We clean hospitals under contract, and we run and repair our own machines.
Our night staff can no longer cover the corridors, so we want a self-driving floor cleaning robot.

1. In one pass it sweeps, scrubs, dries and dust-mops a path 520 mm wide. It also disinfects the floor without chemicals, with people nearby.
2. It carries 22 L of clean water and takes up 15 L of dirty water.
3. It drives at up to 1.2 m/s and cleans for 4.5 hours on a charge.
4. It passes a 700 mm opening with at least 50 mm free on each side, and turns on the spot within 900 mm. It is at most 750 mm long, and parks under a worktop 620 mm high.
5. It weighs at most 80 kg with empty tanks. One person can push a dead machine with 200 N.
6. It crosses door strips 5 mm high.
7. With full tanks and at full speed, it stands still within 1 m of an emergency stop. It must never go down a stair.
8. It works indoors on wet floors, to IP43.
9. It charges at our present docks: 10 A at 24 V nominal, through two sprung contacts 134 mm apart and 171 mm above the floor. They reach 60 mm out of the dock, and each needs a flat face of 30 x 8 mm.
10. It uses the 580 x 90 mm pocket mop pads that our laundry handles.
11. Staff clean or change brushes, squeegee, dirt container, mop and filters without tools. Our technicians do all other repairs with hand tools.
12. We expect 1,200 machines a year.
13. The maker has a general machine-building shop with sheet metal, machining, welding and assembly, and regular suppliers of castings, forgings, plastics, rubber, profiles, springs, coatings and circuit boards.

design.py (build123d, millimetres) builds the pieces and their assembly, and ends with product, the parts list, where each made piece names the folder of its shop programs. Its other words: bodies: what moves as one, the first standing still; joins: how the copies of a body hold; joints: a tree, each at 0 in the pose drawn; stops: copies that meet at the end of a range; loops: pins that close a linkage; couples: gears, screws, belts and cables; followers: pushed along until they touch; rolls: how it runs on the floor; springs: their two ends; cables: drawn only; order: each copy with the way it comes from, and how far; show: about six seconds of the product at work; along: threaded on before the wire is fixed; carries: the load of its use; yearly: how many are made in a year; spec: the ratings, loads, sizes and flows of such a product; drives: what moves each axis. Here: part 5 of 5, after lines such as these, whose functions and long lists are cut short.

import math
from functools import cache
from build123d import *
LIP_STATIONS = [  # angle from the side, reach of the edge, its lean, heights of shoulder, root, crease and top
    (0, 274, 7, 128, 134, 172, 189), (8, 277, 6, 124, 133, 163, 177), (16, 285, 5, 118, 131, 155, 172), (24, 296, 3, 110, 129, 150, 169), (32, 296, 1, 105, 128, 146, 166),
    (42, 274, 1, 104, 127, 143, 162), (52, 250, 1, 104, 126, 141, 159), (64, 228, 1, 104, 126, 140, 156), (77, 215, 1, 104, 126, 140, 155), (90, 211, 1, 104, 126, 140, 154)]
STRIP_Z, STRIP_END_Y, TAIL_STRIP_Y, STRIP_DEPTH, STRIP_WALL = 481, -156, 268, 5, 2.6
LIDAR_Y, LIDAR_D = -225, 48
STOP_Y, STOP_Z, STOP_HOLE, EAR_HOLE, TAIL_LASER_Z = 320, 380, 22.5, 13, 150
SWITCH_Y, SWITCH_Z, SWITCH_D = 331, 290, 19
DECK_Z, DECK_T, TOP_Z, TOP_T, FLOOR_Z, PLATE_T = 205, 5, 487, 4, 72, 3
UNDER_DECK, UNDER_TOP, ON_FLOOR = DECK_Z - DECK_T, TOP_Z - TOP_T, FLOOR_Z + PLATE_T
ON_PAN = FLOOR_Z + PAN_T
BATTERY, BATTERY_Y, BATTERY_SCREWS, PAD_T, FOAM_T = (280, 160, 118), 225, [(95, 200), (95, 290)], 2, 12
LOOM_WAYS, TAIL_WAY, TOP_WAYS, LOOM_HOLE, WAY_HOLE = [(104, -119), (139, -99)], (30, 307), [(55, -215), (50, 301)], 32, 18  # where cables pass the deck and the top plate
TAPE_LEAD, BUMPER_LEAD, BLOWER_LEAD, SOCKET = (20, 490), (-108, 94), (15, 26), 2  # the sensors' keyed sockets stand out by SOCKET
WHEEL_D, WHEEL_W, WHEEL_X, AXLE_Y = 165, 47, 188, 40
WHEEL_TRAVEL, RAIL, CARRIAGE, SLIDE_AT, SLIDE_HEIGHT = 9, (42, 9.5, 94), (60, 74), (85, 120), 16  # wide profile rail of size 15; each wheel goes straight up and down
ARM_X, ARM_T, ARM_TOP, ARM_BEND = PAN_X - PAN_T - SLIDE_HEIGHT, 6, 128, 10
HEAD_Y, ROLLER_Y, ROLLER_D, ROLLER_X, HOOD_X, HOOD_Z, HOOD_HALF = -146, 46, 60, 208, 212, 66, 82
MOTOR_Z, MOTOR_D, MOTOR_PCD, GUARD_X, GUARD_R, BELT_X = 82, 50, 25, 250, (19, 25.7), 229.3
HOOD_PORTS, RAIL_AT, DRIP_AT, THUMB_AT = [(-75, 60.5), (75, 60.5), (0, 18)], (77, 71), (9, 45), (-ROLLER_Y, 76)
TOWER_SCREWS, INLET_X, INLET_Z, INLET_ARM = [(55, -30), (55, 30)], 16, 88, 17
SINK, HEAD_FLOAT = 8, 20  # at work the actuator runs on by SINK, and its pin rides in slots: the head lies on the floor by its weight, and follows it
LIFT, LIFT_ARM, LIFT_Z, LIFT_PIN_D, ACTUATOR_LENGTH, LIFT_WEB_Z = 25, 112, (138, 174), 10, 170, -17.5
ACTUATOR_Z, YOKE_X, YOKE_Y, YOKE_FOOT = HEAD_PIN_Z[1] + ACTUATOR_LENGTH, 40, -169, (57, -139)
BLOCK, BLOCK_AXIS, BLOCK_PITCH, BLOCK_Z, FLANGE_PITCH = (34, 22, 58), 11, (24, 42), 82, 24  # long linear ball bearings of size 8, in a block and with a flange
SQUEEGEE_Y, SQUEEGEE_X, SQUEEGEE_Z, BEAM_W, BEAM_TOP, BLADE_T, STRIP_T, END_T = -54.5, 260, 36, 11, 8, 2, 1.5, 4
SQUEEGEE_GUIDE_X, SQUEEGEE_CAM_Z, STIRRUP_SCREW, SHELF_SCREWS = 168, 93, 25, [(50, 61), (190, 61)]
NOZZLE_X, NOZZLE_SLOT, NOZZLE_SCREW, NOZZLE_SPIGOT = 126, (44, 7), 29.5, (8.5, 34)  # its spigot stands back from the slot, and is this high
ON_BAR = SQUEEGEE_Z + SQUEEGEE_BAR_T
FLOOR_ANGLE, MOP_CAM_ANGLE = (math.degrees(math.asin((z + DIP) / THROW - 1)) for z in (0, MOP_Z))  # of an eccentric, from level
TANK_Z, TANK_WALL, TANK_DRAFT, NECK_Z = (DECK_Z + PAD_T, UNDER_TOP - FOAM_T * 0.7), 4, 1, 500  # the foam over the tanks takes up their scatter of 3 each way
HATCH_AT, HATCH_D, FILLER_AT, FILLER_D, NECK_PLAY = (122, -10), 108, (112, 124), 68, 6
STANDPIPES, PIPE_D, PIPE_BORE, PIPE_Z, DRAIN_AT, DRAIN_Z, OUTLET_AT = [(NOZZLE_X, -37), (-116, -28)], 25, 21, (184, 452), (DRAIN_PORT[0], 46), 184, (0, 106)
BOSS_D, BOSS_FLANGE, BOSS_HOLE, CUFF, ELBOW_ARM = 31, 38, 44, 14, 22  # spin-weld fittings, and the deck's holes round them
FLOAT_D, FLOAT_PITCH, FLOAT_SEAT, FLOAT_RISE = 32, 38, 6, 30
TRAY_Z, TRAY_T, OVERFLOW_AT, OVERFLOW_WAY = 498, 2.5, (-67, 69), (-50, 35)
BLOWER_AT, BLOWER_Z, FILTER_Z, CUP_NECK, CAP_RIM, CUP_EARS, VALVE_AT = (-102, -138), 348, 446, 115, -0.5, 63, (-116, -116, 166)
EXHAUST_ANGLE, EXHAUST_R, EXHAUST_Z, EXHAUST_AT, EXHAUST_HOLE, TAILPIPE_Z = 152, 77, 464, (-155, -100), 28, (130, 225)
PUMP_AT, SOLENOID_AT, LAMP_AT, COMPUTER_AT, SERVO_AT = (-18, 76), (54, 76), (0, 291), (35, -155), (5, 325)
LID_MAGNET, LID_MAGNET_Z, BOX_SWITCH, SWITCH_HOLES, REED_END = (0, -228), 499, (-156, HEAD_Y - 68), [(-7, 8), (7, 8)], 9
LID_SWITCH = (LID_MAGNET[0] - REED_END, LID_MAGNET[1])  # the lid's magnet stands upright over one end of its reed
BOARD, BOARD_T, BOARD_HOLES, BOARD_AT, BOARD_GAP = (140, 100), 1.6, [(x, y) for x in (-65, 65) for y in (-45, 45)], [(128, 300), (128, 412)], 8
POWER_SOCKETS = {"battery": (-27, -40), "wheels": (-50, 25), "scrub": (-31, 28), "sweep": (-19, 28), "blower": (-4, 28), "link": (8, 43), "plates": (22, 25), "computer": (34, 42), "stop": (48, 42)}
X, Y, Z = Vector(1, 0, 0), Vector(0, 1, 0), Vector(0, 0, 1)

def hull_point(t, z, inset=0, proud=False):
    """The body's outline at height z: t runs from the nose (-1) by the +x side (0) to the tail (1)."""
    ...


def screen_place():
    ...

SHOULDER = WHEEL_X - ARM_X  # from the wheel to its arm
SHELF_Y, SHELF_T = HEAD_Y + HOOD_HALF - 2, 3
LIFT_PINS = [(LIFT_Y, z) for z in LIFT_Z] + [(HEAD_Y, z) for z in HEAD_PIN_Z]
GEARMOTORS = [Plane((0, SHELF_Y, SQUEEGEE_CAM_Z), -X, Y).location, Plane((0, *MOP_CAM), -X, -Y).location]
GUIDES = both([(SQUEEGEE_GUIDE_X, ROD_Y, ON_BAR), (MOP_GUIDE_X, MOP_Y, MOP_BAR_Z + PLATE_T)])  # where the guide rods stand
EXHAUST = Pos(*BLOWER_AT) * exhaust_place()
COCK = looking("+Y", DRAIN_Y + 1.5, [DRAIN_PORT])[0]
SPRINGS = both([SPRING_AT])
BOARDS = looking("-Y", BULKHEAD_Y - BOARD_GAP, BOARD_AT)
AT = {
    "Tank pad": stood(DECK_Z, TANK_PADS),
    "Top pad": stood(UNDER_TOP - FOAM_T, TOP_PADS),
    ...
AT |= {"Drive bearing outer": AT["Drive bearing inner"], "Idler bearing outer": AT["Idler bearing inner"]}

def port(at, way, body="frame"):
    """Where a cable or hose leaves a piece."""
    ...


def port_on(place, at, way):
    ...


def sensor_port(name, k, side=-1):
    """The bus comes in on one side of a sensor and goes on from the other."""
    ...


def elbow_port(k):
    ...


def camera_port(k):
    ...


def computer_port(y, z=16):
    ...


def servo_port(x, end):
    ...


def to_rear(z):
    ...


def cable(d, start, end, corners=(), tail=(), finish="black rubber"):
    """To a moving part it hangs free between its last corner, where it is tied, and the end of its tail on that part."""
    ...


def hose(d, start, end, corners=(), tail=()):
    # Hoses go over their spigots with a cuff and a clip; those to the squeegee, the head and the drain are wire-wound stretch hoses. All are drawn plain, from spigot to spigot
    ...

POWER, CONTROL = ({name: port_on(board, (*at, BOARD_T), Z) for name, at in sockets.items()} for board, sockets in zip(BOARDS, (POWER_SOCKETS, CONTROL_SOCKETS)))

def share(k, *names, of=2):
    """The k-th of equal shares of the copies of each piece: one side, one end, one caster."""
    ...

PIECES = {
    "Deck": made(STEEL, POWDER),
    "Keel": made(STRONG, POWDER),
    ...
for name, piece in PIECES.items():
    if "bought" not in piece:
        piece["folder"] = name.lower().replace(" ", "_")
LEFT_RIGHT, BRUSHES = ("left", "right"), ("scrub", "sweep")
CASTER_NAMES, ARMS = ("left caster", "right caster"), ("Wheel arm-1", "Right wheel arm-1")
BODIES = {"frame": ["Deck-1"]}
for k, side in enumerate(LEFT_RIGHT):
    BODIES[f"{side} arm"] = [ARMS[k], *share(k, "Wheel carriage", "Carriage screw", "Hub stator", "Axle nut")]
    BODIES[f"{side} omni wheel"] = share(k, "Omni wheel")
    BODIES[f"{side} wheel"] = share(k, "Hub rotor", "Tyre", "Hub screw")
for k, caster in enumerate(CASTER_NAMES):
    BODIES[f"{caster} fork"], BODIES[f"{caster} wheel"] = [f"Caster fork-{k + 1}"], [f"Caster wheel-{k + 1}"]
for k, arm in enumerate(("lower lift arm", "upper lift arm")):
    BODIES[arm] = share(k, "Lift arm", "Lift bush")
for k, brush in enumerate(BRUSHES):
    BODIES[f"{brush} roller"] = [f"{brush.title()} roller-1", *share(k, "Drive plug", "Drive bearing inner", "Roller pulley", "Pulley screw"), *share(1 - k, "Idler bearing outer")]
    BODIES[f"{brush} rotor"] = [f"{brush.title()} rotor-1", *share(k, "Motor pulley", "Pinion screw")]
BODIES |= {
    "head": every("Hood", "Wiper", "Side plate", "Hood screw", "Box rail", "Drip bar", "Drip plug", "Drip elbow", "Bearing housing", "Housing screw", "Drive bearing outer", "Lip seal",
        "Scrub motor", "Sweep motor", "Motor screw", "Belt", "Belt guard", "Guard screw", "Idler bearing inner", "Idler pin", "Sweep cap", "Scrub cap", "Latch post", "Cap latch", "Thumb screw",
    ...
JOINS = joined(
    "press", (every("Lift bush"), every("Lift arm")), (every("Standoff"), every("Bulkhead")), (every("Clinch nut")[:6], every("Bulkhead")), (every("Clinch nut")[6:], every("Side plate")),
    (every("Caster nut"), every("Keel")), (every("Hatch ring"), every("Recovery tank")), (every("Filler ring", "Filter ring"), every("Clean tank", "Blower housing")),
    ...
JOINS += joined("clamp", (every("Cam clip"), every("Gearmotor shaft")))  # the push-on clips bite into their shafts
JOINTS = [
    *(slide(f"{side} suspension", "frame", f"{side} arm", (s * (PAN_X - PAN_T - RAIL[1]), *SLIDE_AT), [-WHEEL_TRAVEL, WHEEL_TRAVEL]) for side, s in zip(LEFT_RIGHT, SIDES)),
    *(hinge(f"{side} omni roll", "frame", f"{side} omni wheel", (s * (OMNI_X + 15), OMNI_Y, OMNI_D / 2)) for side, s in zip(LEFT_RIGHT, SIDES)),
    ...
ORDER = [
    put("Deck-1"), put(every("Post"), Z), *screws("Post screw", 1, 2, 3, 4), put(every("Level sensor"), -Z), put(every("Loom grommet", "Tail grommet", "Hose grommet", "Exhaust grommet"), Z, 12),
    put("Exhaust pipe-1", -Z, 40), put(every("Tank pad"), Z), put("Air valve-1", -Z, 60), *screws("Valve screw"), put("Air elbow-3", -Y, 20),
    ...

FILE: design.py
# Rails. BATTERY: 25.6 V from the 40 Ah pack, through its own 50 A fuse and its protection board, which the main switch turns on. On the power board it feeds
#   WHEELS24, 30 A fuse and relay K1, with a precharge resistor: the servo drive, which runs both hub motors (15 A each), reads their encoders and frees their brakes;
#   CLEAN24, 30 A fuse and relay K2: scrub motor (7 A, fused 10 A), sweep motor (3 A, fused 5 A) and blower (10 A, fused 15 A), each with its own driver on CAN, and by the link cable (fused 5 A)
#     the controller's three H-bridges (head actuator, squeegee and mop gear motors, 2 A each and one at a time, with Hall feedback and park switches) and four switches (pump, both valves, lamp);
#   LOGIC24, 5 A fuse: relay coils; 12 V 5 A for the computer, which feeds lidar, cameras, screen and speakers; 5 V 3 A and 3.3 V on the controller,
#     for the sensors on three RS-485 lines and the LED tapes. Lid, dust box and bumper switches go to inputs of the controller.
# PLATES, 10 A from the dock: through an ideal diode and a 15 A fuse into the pack, also when that is flat. Off the dock the plates are dead.
# One contact of the stop button drops K1. The other drops K2, which also feeds the servo drive's enable input. Either stops the wheels, and the controller reads both rails back. It drops K1 itself when a front line laser loses the floor.
CABLES = [
    hose(25, port((*STANDPIPES[0], PIPE_Z[0]), -Z), port((NOZZLE_X, SQUEEGEE_Y + NOZZLE_SPIGOT[0], ON_BAR + NOZZLE_SPIGOT[1]), Z, "squeegee")),  # squeegee to recovery tank
    hose(25, elbow_port(2), ("head", *elbow_port(1)[1:])),  # dust duct to air valve
    hose(25, port((*VALVE_AT[:2], UNDER_DECK + 24), Z), port((*BLOWER_AT, BLOWER_Z - 22), -Z)),  # air valve to blower
    hose(25, elbow_port(0), port_on(Pos(VALVE_AT), (0, 42, 0), Y)),  # recovery tank to air valve
    hose(25, port_on(EXHAUST, (0, 0, ELBOW_ARM + 2), Z), port((*EXHAUST_AT, TAILPIPE_Z[1]), Z)),  # filtered air, out under the deck
    hose(10, port((*OVERFLOW_AT, TOP_Z - 18), -Z), port((*OVERFLOW_WAY, FLOOR_Z - 2), Z), [(*OVERFLOW_AT, 180), (*OVERFLOW_WAY, 135)]),  # spill tray to the floor
    hose(6, port((*OUTLET_AT, TANK_Z[0] - 22), -Z), port_on(Pos(*PUMP_AT, ON_FLOOR), (28, 11, 60), Z)),  # clean tank to pump

    hose(6, port_on(Pos(*PUMP_AT, ON_FLOOR), (28, -11, 60), Z), port_on(Pos(*SOLENOID_AT, ON_FLOOR), (0, 20, 36), Z), [(10, 65, 160), (54, 96, 160)]),  # pump to water valve
    hose(6, port_on(Pos(*SOLENOID_AT, ON_FLOOR), (0, -27, 14), -Y), port((INLET_X, HEAD_Y + DRIP_AT[0] + INLET_ARM, INLET_Z), Y, "head"),
         [(54, 41, 89), (54, 32, 94)], [(INLET_X, -108, INLET_Z), (46, -88, INLET_Z), (46, -72, INLET_Z)]),  # water valve to drip bar
    hose(30, port((DRAIN_AT[0], DRAIN_AT[1] + ELBOW_ARM + 8, DRAIN_Z), Y), ("drain hose", *port_on(COCK, (0, 0, -32), -Z)[1:])),  # drain
    cable(7, POWER["battery"], port((0, BATTERY_Y - BATTERY[1] / 2 - 6, ON_PAN + 90), -Y),
          [(101, -128, 260), (101, -128, 185), (89, -110, 167), (89, 113, 167), (0, 113, 167)]),  # battery, 2 x 6 mm2 flat
    cable(6, POWER["scrub"], port((HOOD_X - 108, HEAD_Y, MOTOR_Z + MOTOR_D / 2), Z, "head"), [(97, -114, 328), (109, -128, 315), (109, -128, 175)]),  # scrub motor, 2 x 1.5 mm2 and CAN
    cable(7, servo_port(28, -1), port((WHEEL_X - SHOULDER - 15, AXLE_Y, WHEEL_D / 2), -X, "left arm"),
          [(33, -111, 235), (66, -111, 235), (95, -117, 235), (95, -117, 172), (95, 66, 172)], [(120, 40, 82.5), (120, 112, 82.5), (120, 112, 112)]),  # hub motors: phases, encoder and brake
    cable(7, servo_port(8, -1), port((SHOULDER + 15 - WHEEL_X, AXLE_Y, WHEEL_D / 2), X, "right arm"),
          [(13, -111, 235), (58, -102, 235), (103, -110, 235), (103, -110, 165), (103, -65, 165), (80, -56, 155.3), (9, -56, 155.3), (9, 55, 155.3)],
              [(-120, 40, 82.5), (-120, 112, 82.5), (-120, 112, 112)]),
    cable(6, POWER["sweep"], port((52 - HOOD_X, HEAD_Y, MOTOR_Z + MOTOR_D / 2), Z, "head"),
          [(109, -124, 328), (116, -124, 300), (114, -119, 288), (114, -119, 182), (123, -171, 192), (-128, -171, 192)]),  # sweep motor
    cable(8, POWER["wheels"], servo_port(28, 1), [(78, -150, 325), (78, -150, 419), (33, -111, 419)]),  # servo drive, 2 x 4 mm2
    cable(6, POWER["link"], CONTROL["link"], [(136, -156, 343), (136, -156, 388), (136, -124, 388), (136, -107, 370)]),  # ten cores between the boards
    cable(6, POWER["blower"], port_on(Pos(*BLOWER_AT, BLOWER_Z), (*BLOWER_LEAD, 0), -Z), [(124, -128, 328), (84, -128, 318), (53, -112, 318), (-87, -112, 318)]),  # blower, 2 x 2.5 mm2 and CAN
    cable(4, CONTROL["head"], port((0, HEAD_Y + 14, ACTUATOR_Z - 13), Z, "actuator"), [(80, -112, 371), (55, -125, 371), (55, -125, 412), (36, -125, 412)]),  # head actuator
    cable(4, CONTROL["squeegee"], port((-68, SHELF_Y - 12.5, SQUEEGEE_CAM_Z), -X, "head"),
          [(101, -114, 371), (116, -114, 353), (116, -114, 229), (129, -96, 215), (129, -96, 177), (85, -96, 195), (-84, -96, 195), (-84, -63, 195)],
              [(-90, -78.5, SQUEEGEE_CAM_Z), (-90, -60, SQUEEGEE_CAM_Z)]),  # squeegee gear motor
    cable(4, CONTROL["mop"], port_on(GEARMOTORS[1], (68, 0, -12.5), X),
          [(160, -120, 371), (160, -120, 247), (132, -91, 247), (132, -91, 162), (112, -70, 150), (89, -26, 140), (89, -26, 69), (89, 213, 69), (-85, 213, 69), (-85, 254, 39)]),  # mop gear motor
    cable(4, port_on(BOARDS[0], (POWER_SOCKETS["plates"][0] + 2.5, POWER_SOCKETS["plates"][1], BOARD_T), Z), port_on(AT["Terminal screw"][0], (0, 0, 2.2), Z),
          [(153, -118, 325), (141, -118, 297), (141, -118, 256), (141, -110, 242), (141, -110, 171), (67, -170, 171)]),  # charging plates, 2.5 mm2 each
    cable(4, port_on(BOARDS[0], (POWER_SOCKETS["plates"][0] - 2.5, POWER_SOCKETS["plates"][1], BOARD_T), Z), port_on(AT["Terminal screw"][1], (0, 0, 2.2), Z),
          [(148, -118, 325), (136, -118, 308), (136, -118, 255), (136, -110, 245), (136, -110, 179), (81, -161, 179), (66, -161, 171), (-67, -161, 171)]),
    cable(4, computer_port(-20, 26), port((26, LIDAR_Y + 16, UNDER_DECK - 18), X),
          [(128, -175, 457), (128, -114, 457), (128, -114, 241), (131, -107, 232), (131, -107, 189), (125, -124, 182), (51, -209, 182)]),  # lidar
    cable(3, CONTROL["pump"], port_on(Pos(*PUMP_AT, ON_FLOOR), (-40, 0, 43), Z),
          [(67, -114, 386), (89, -114, 362), (89, -114, 246), (137, -88, 246), (137, -88, 182), (137, -61, 194), (-58, -61, 194), (-58, 76, 194)]),  # pump
    cable(3, CONTROL["water valve"], port((*SOLENOID_AT, ON_FLOOR + 52), Z),
          [(67, -115, 399), (94, -115, 399), (94, -115, 228), (127, -100, 228), (142, -88, 228), (142, -88, 158), (89, -50, 158), (89, 40, 158), (54, 44, 158), (54, 76, 158)]),  # water valve
    cable(3, CONTROL["air valve"], port_on(Pos(VALVE_AT), (0, 32, -36), Y),
          [(67, -121, 412), (95, -121, 384), (95, -121, 217), (128, -102, 217), (128, -102, 181), (128, -68, 191), (-93, -68, 191), (-93, -72, 130), (-116, -72, 130)]),  # air valve
    cable(3, CONTROL["lamp"], port_on(Pos(*LAMP_AT, FLOOR_Z), (50, -21, -10), -Y),
          [(67, -136, 425), (111, -136, 425), (111, -136, 241), (124, -112, 241), (146, -90, 241), (146, -90, 156), (97, -35, 140), (97, -35, 62), (50, -35, 62)]),  # lamp
    cable(3, CONTROL["dust box"], port((BOX_SWITCH[0] + 8, BOX_SWITCH[1], HOOD_Z + 6), Z, "head"),
          [(169, -106, 454), (169, -114, 446), (169, -114, 241), (146, -108, 241), (146, -108, 190), (110, -188, 190), (-128, -188, 190)]),  # dust box switch
    cable(3, CONTROL["bumper"], port((LIP_STATIONS[0][1] - 0.5, *BUMPER_LEAD), -X),
          [(180, -103, 454), (166, -116, 454), (166, -116, 252), (149, -104, 240), (149, -104, 176), (242, -104, 176), (242, -104, 94), (255, -108, 94)]),  # bumper
    cable(3, CONTROL["low bus"], sensor_port("Level sensor", 1),
          [(106, -105, 454), (126, -118, 454), (126, -118, 239), (126, -97, 219), (150, -97, 219), (150, -97, 184), (125, -81, 193), (-5, -81, 193), (-5, -68, 183),
              (-5, 0, 183)]),  # low bus: tank levels and line lasers
    cable(3, sensor_port("Level sensor", 1, 1), sensor_port("Level sensor", 2), [(5, 0, 183), (5, 125, 183), (-35, 125, 183)]),
    cable(3, sensor_port("Level sensor", 2, 1), sensor_port("Line laser", 3, 1), [(-25, 125, 189), (-25, 109, 173), (40, 109, 173), (70, 108, 186), (188, 108, 186), (188, 17, 186), (230, -22, 169)]),
    cable(3, sensor_port("Line laser", 3), sensor_port("Line laser", 1, 1), [(230, -30, 173), (230, -126, 173), (230, -159, 138), (172, -237, 138), (113, -226, 138)]),
    cable(3, sensor_port("Line laser", 1), sensor_port("Line laser", 2, 1), [(105, -228, 138), (-105, -228, 138)]),
    cable(3, sensor_port("Line laser", 2), sensor_port("Line laser", 4, 1), [(-113, -226, 138), (-163, -238, 138), (-230, -156, 153), (-230, -30, 153)]),
    cable(4, POWER["computer"], computer_port(20, 26), [(162, -119, 342), (130, -119, 366), (130, -119, 446), (118, -135, 457)]),  # computer, 12 V
    cable(3, CONTROL["computer"], computer_port(32, 10), [(78, -110, 454), (108, -110, 454), (108, -123, 473)]),  # CAN
    cable(3, CONTROL["servo"], servo_port(0, 1), [(67, -111, 440), (5, -111, 440)]),
    cable(4, POWER["stop"], port((0, STOP_Y - 21, STOP_Z - 11), -Z),
          [(176, -118, 342), (176, -118, 400), (209, -99, 400), *to_rear(400), (32, 320, 400), (32, 320, 352), (0, 299, 352)]),  # stop button, two channels
    cable(4, computer_port(-32, 26), camera_port(0), [(112, -187, 457), (112, -187, 421), (0, -207, 421)]),  # cameras
    cable(4, computer_port(6, 26), camera_port(1), [(121, -149, 457), (182, -149, 410), (209, -99, 410), *to_rear(410), (20, 320, 410), (0, 301, 418)]),
    cable(4, computer_port(6, 10), port_on(screen_place(), (TOP_WAYS[1][0], 42, -5), Y),
          [(192, -149, 473), (192, -115, 420), (210, -89, 420), *to_rear(420), (61, 320, 420), (50, 315, 437), (50, 296, 501)]),  # screen
    cable(3, CONTROL["front bus"], sensor_port("Sonar", 3, 1), [(92, -105, 454), (122, -124, 436), (122, -124, 309), (181, -124, 309), (187, -129, 309)]),  # front bus: four sonars
    cable(3, sensor_port("Sonar", 3), sensor_port("Sonar", 1, 1), [(176, -129, 309), (167, -141, 337)]),
    cable(3, sensor_port("Sonar", 1), sensor_port("Sonar", 2, 1), [(159, -129, 337), (78, -129, 337), (66, -123, 337), (-159, -123, 337)]),
    cable(3, sensor_port("Sonar", 2), sensor_port("Sonar", 4, 1), [(-167, -136, 337), (-177, -131, 309)]),
    cable(3, CONTROL["rear bus"], sensor_port("Sonar", 5),
          [(120, -109, 454), (195, -109, 405), (210, -90, 405), *to_rear(405), (49, 320, 405), (49, 306, 392), (49, 306, 340)]),  # rear bus: two sonars and a line laser
    cable(3, sensor_port("Sonar", 5, 1), sensor_port("Sonar", 6), [(41, 295, 340), (-41, 295, 340)]),
    cable(3, sensor_port("Sonar", 6, 1), sensor_port("Line laser", 5, 0), [(-49, 298, 340), (-49, 298, 222), (27, 298, 222), (27, 307, 210), (27, 307, 122), (0, 323, 122)]),
    cable(3, port((0, SWITCH_Y - 20, SWITCH_Z), -Y), port((60, BATTERY_Y + BATTERY[1] / 2, ON_PAN + 90), Y),
          [(0, 298, 290), (33, 298, 242), (33, 307, 225), (33, 307, 180), (33, 318, 168), (60, 318, 168)]),  # main switch to the battery's protection board
    cable(3, CONTROL["front light"], port((TAPE_LEAD[0], hull_point(-1, TAPE_LEAD[1], STRIP_DEPTH).Y + 0.4, TAPE_LEAD[1]), Y),
          [(133, -209, 454), (123, -218, 458), (55, -218, 458), (55, -218, 502), (20, -243, 490)]),  # LED tapes
    cable(3, CONTROL["tail light"], port((TAPE_LEAD[0], hull_point(1, TAPE_LEAD[1], STRIP_DEPTH).Y, TAPE_LEAD[1]), -Y),
          [(145, -109, 454), (195, -109, 415), (210, -88, 415), *to_rear(415), (52, 320, 415), (52, 320, 490), (20, 306, 490)]),
    cable(3, CONTROL["lid"], port((LID_SWITCH[0] + 14, LID_SWITCH[1], TOP_Z + 3), X),
          [(157, -191, 454), (136, -212, 463), (55, -212, 463), (55, -212, 499), (37, -228, 499), (25, -228, 490)]),  # lid switch
    cable(3, computer_port(-20, 10), port_on(AT["Speaker"][0], (0, 15, 0), Y), [(116, -175, 473), (116, -133, 439), (116, -133, 273), (83, -133, 240), (83, -139, 229)]),  # speakers
    cable(3, computer_port(-32, 10), port_on(AT["Speaker"][1], (0, 15, 0), Y), [(108, -187, 473), (108, -148, 438), (-46, -148, 438), (-46, -148, 229), (-82, -138, 229)]),
]

product = {
    "name": "Floor cleaning robot",
    "yearly": 1200,
    "pieces": PIECES,
    "bodies": BODIES,
    "joins": JOINS,
    "joints": JOINTS,
    "stops": [{"joint": f"{side} suspension", "at": z, "between": [ARMS[k], f"{stop}-{k + 1}"]} for k, side in enumerate(LEFT_RIGHT) for z, stop in ((-WHEEL_TRAVEL, "Droop ring"), (WHEEL_TRAVEL, "Bump sleeve"))]
    + [{"joint": "head float", "at": z, "between": ["Actuator pin-1", "Actuator yoke-1"]} for z in (0, HEAD_FLOAT)]
    + [{"joint": "float", "at": z, "between": ["Float ball-1", "Float cage-1"]} for z in (0, FLOAT_RISE)]
    + [{"joint": "drain hose", "at": 0, "between": ["Drain cock-1", "Drain grommet-1"]}, {"joint": "lid", "at": 0, "between": ["Lid-1", "Front shell-1"]}],
    "loops": [{"between": [body, "head"], "at": [0, *LIFT_PINS[3]], "axis": [1, 0, 0]} for body in ("upper lift arm", "actuator rod")],
    # Belts and pulleys are toothed, 16 to 45, and drawn smooth
    "couples": [{"follows": f"{brush} motor", "drive": f"{brush} roller", "between": [f"Motor pulley-{k + 1}", f"Roller pulley-{k + 1}"], "belt": f"Belt-{k + 1}"} for k, brush in enumerate(BRUSHES)],
    "followers": [{"joint": "squeegee lift", "between": ["Stirrup-1", "Cam-1"], "toward": -1}, {"joint": "mop lift", "between": ["Mop bar-1", "Cam-2"], "toward": -1}],
    "springs": [{"copy": f"Wheel spring-{k + 1}", "from": ["frame", [*p, UNDER_DECK]], "to": [f"{LEFT_RIGHT[k]} arm", [*p, ARM_TOP]]} for k, p in enumerate(SPRINGS)]
    + [{"copy": f"Squeegee spring-{k + 1}", "from": ["head", [*p[:2], BLOCK_Z]], "to": ["squeegee", list(p)]} for k, p in enumerate(GUIDES[:2])]
    + [{"copy": f"Mop spring-{k + 1}", "from": ["frame", [*p[:2], FLOOR_Z]], "to": ["mop", list(p)]} for k, p in enumerate(GUIDES[2:])],
    "rolls": {"along": [0, -1, 0], "wheels": [[f"{side} {joint}", f"{wheel}-{k + 1}"] for joint, wheel in (("wheel", "Tyre"), ("caster roll", "Caster wheel"), ("omni roll", "Omni wheel"))
        for k, side in enumerate(LEFT_RIGHT)]},
    "drives": [  # the wheels run at 1.2 m/s at most, and speed up and slow down at 0.6 m/s2
        *({"joint": f"{side} wheel", "by": share(k, "Hub stator", "Hub rotor"), "rated": 5.5, "peak": 16, "speed": 833, "brake": True} for k, side in enumerate(LEFT_RIGHT)),
        {"joint": "scrub roller", "by": ["Scrub motor-1", "Scrub rotor-1"], "rated": 1.3, "peak": 2, "speed": 6400},  # its driver limits the current to what the belt bears
        {"joint": "sweep roller", "by": ["Sweep motor-1", "Sweep rotor-1"], "rated": 0.52, "peak": 1.3, "speed": 6400},
        {"joint": "head lift", "by": ["Actuator case-1", "Actuator rod-1"], "rated": 500, "peak": 700, "speed": 10, "brake": True},
        *({"joint": f"{unit} cam", "by": share(k, "Gearmotor", "Gearmotor shaft"), "rated": 2, "peak": 3.5, "speed": 90, "brake": True} for k, unit in enumerate(("squeegee", "mop"))),
    ],
    "cables": CABLES,
    "order": ORDER,
    "show": [
        {"move": {"head lift": LIFT, "head float": 0, "squeegee cam": 90 - FLOOR_ANGLE, "mop cam": 90 - MOP_CAM_ANGLE}, "seconds": 1},
        {"move": {"head lift": 0, "head float": 0, "squeegee cam": 0, "mop cam": FLOOR_ANGLE - MOP_CAM_ANGLE}, "seconds": 0.8},
        {"move": {"head lift": -SINK, "head float": SINK}, "seconds": 0.3},
        {"move": {"roll": 600, "head float": SINK, "scrub roller": -2160, "sweep roller": 2160}, "seconds": 2.5, "steady": True},
        {"move": {"head lift": 0, "head float": 0}, "seconds": 0.3},
        {"move": {"head lift": LIFT, "head float": 0, "squeegee cam": 90 - FLOOR_ANGLE, "mop cam": 0, "lid": 80}, "seconds": 1},
        {"move": {"head lift": 0, "head float": 0, "squeegee cam": 0, "lid": 0}, "seconds": 0.8},
    ],
    "carries": [{"on": ["Clean tank-1"], "newtons": 220}, {"on": ["Recovery tank-1"], "newtons": 150}],
    "spec": {"size": [580, 650, 550], "grams": 70000, "volts": 25.6, "watts": 205, "ip": 43, "run_hours": 4.5, "flows": [
        {"of": "water", "bar": 0.03, "in": [*FILLER_AT, NECK_Z - 12], "out": [*OUTLET_AT, TANK_Z[0] - 20], "bore": 5},
        {"of": "air", "bar": 0.15, "in": [*STANDPIPES[0], PIPE_Z[0] + 2], "out": [STANDPIPES[1][0], STANDPIPES[1][1] - ELBOW_ARM + 2, VALVE_AT[2]], "open": {"float": 0}, "shut": {"float": FLOAT_RISE}, "bore": 5},
    ]},
}
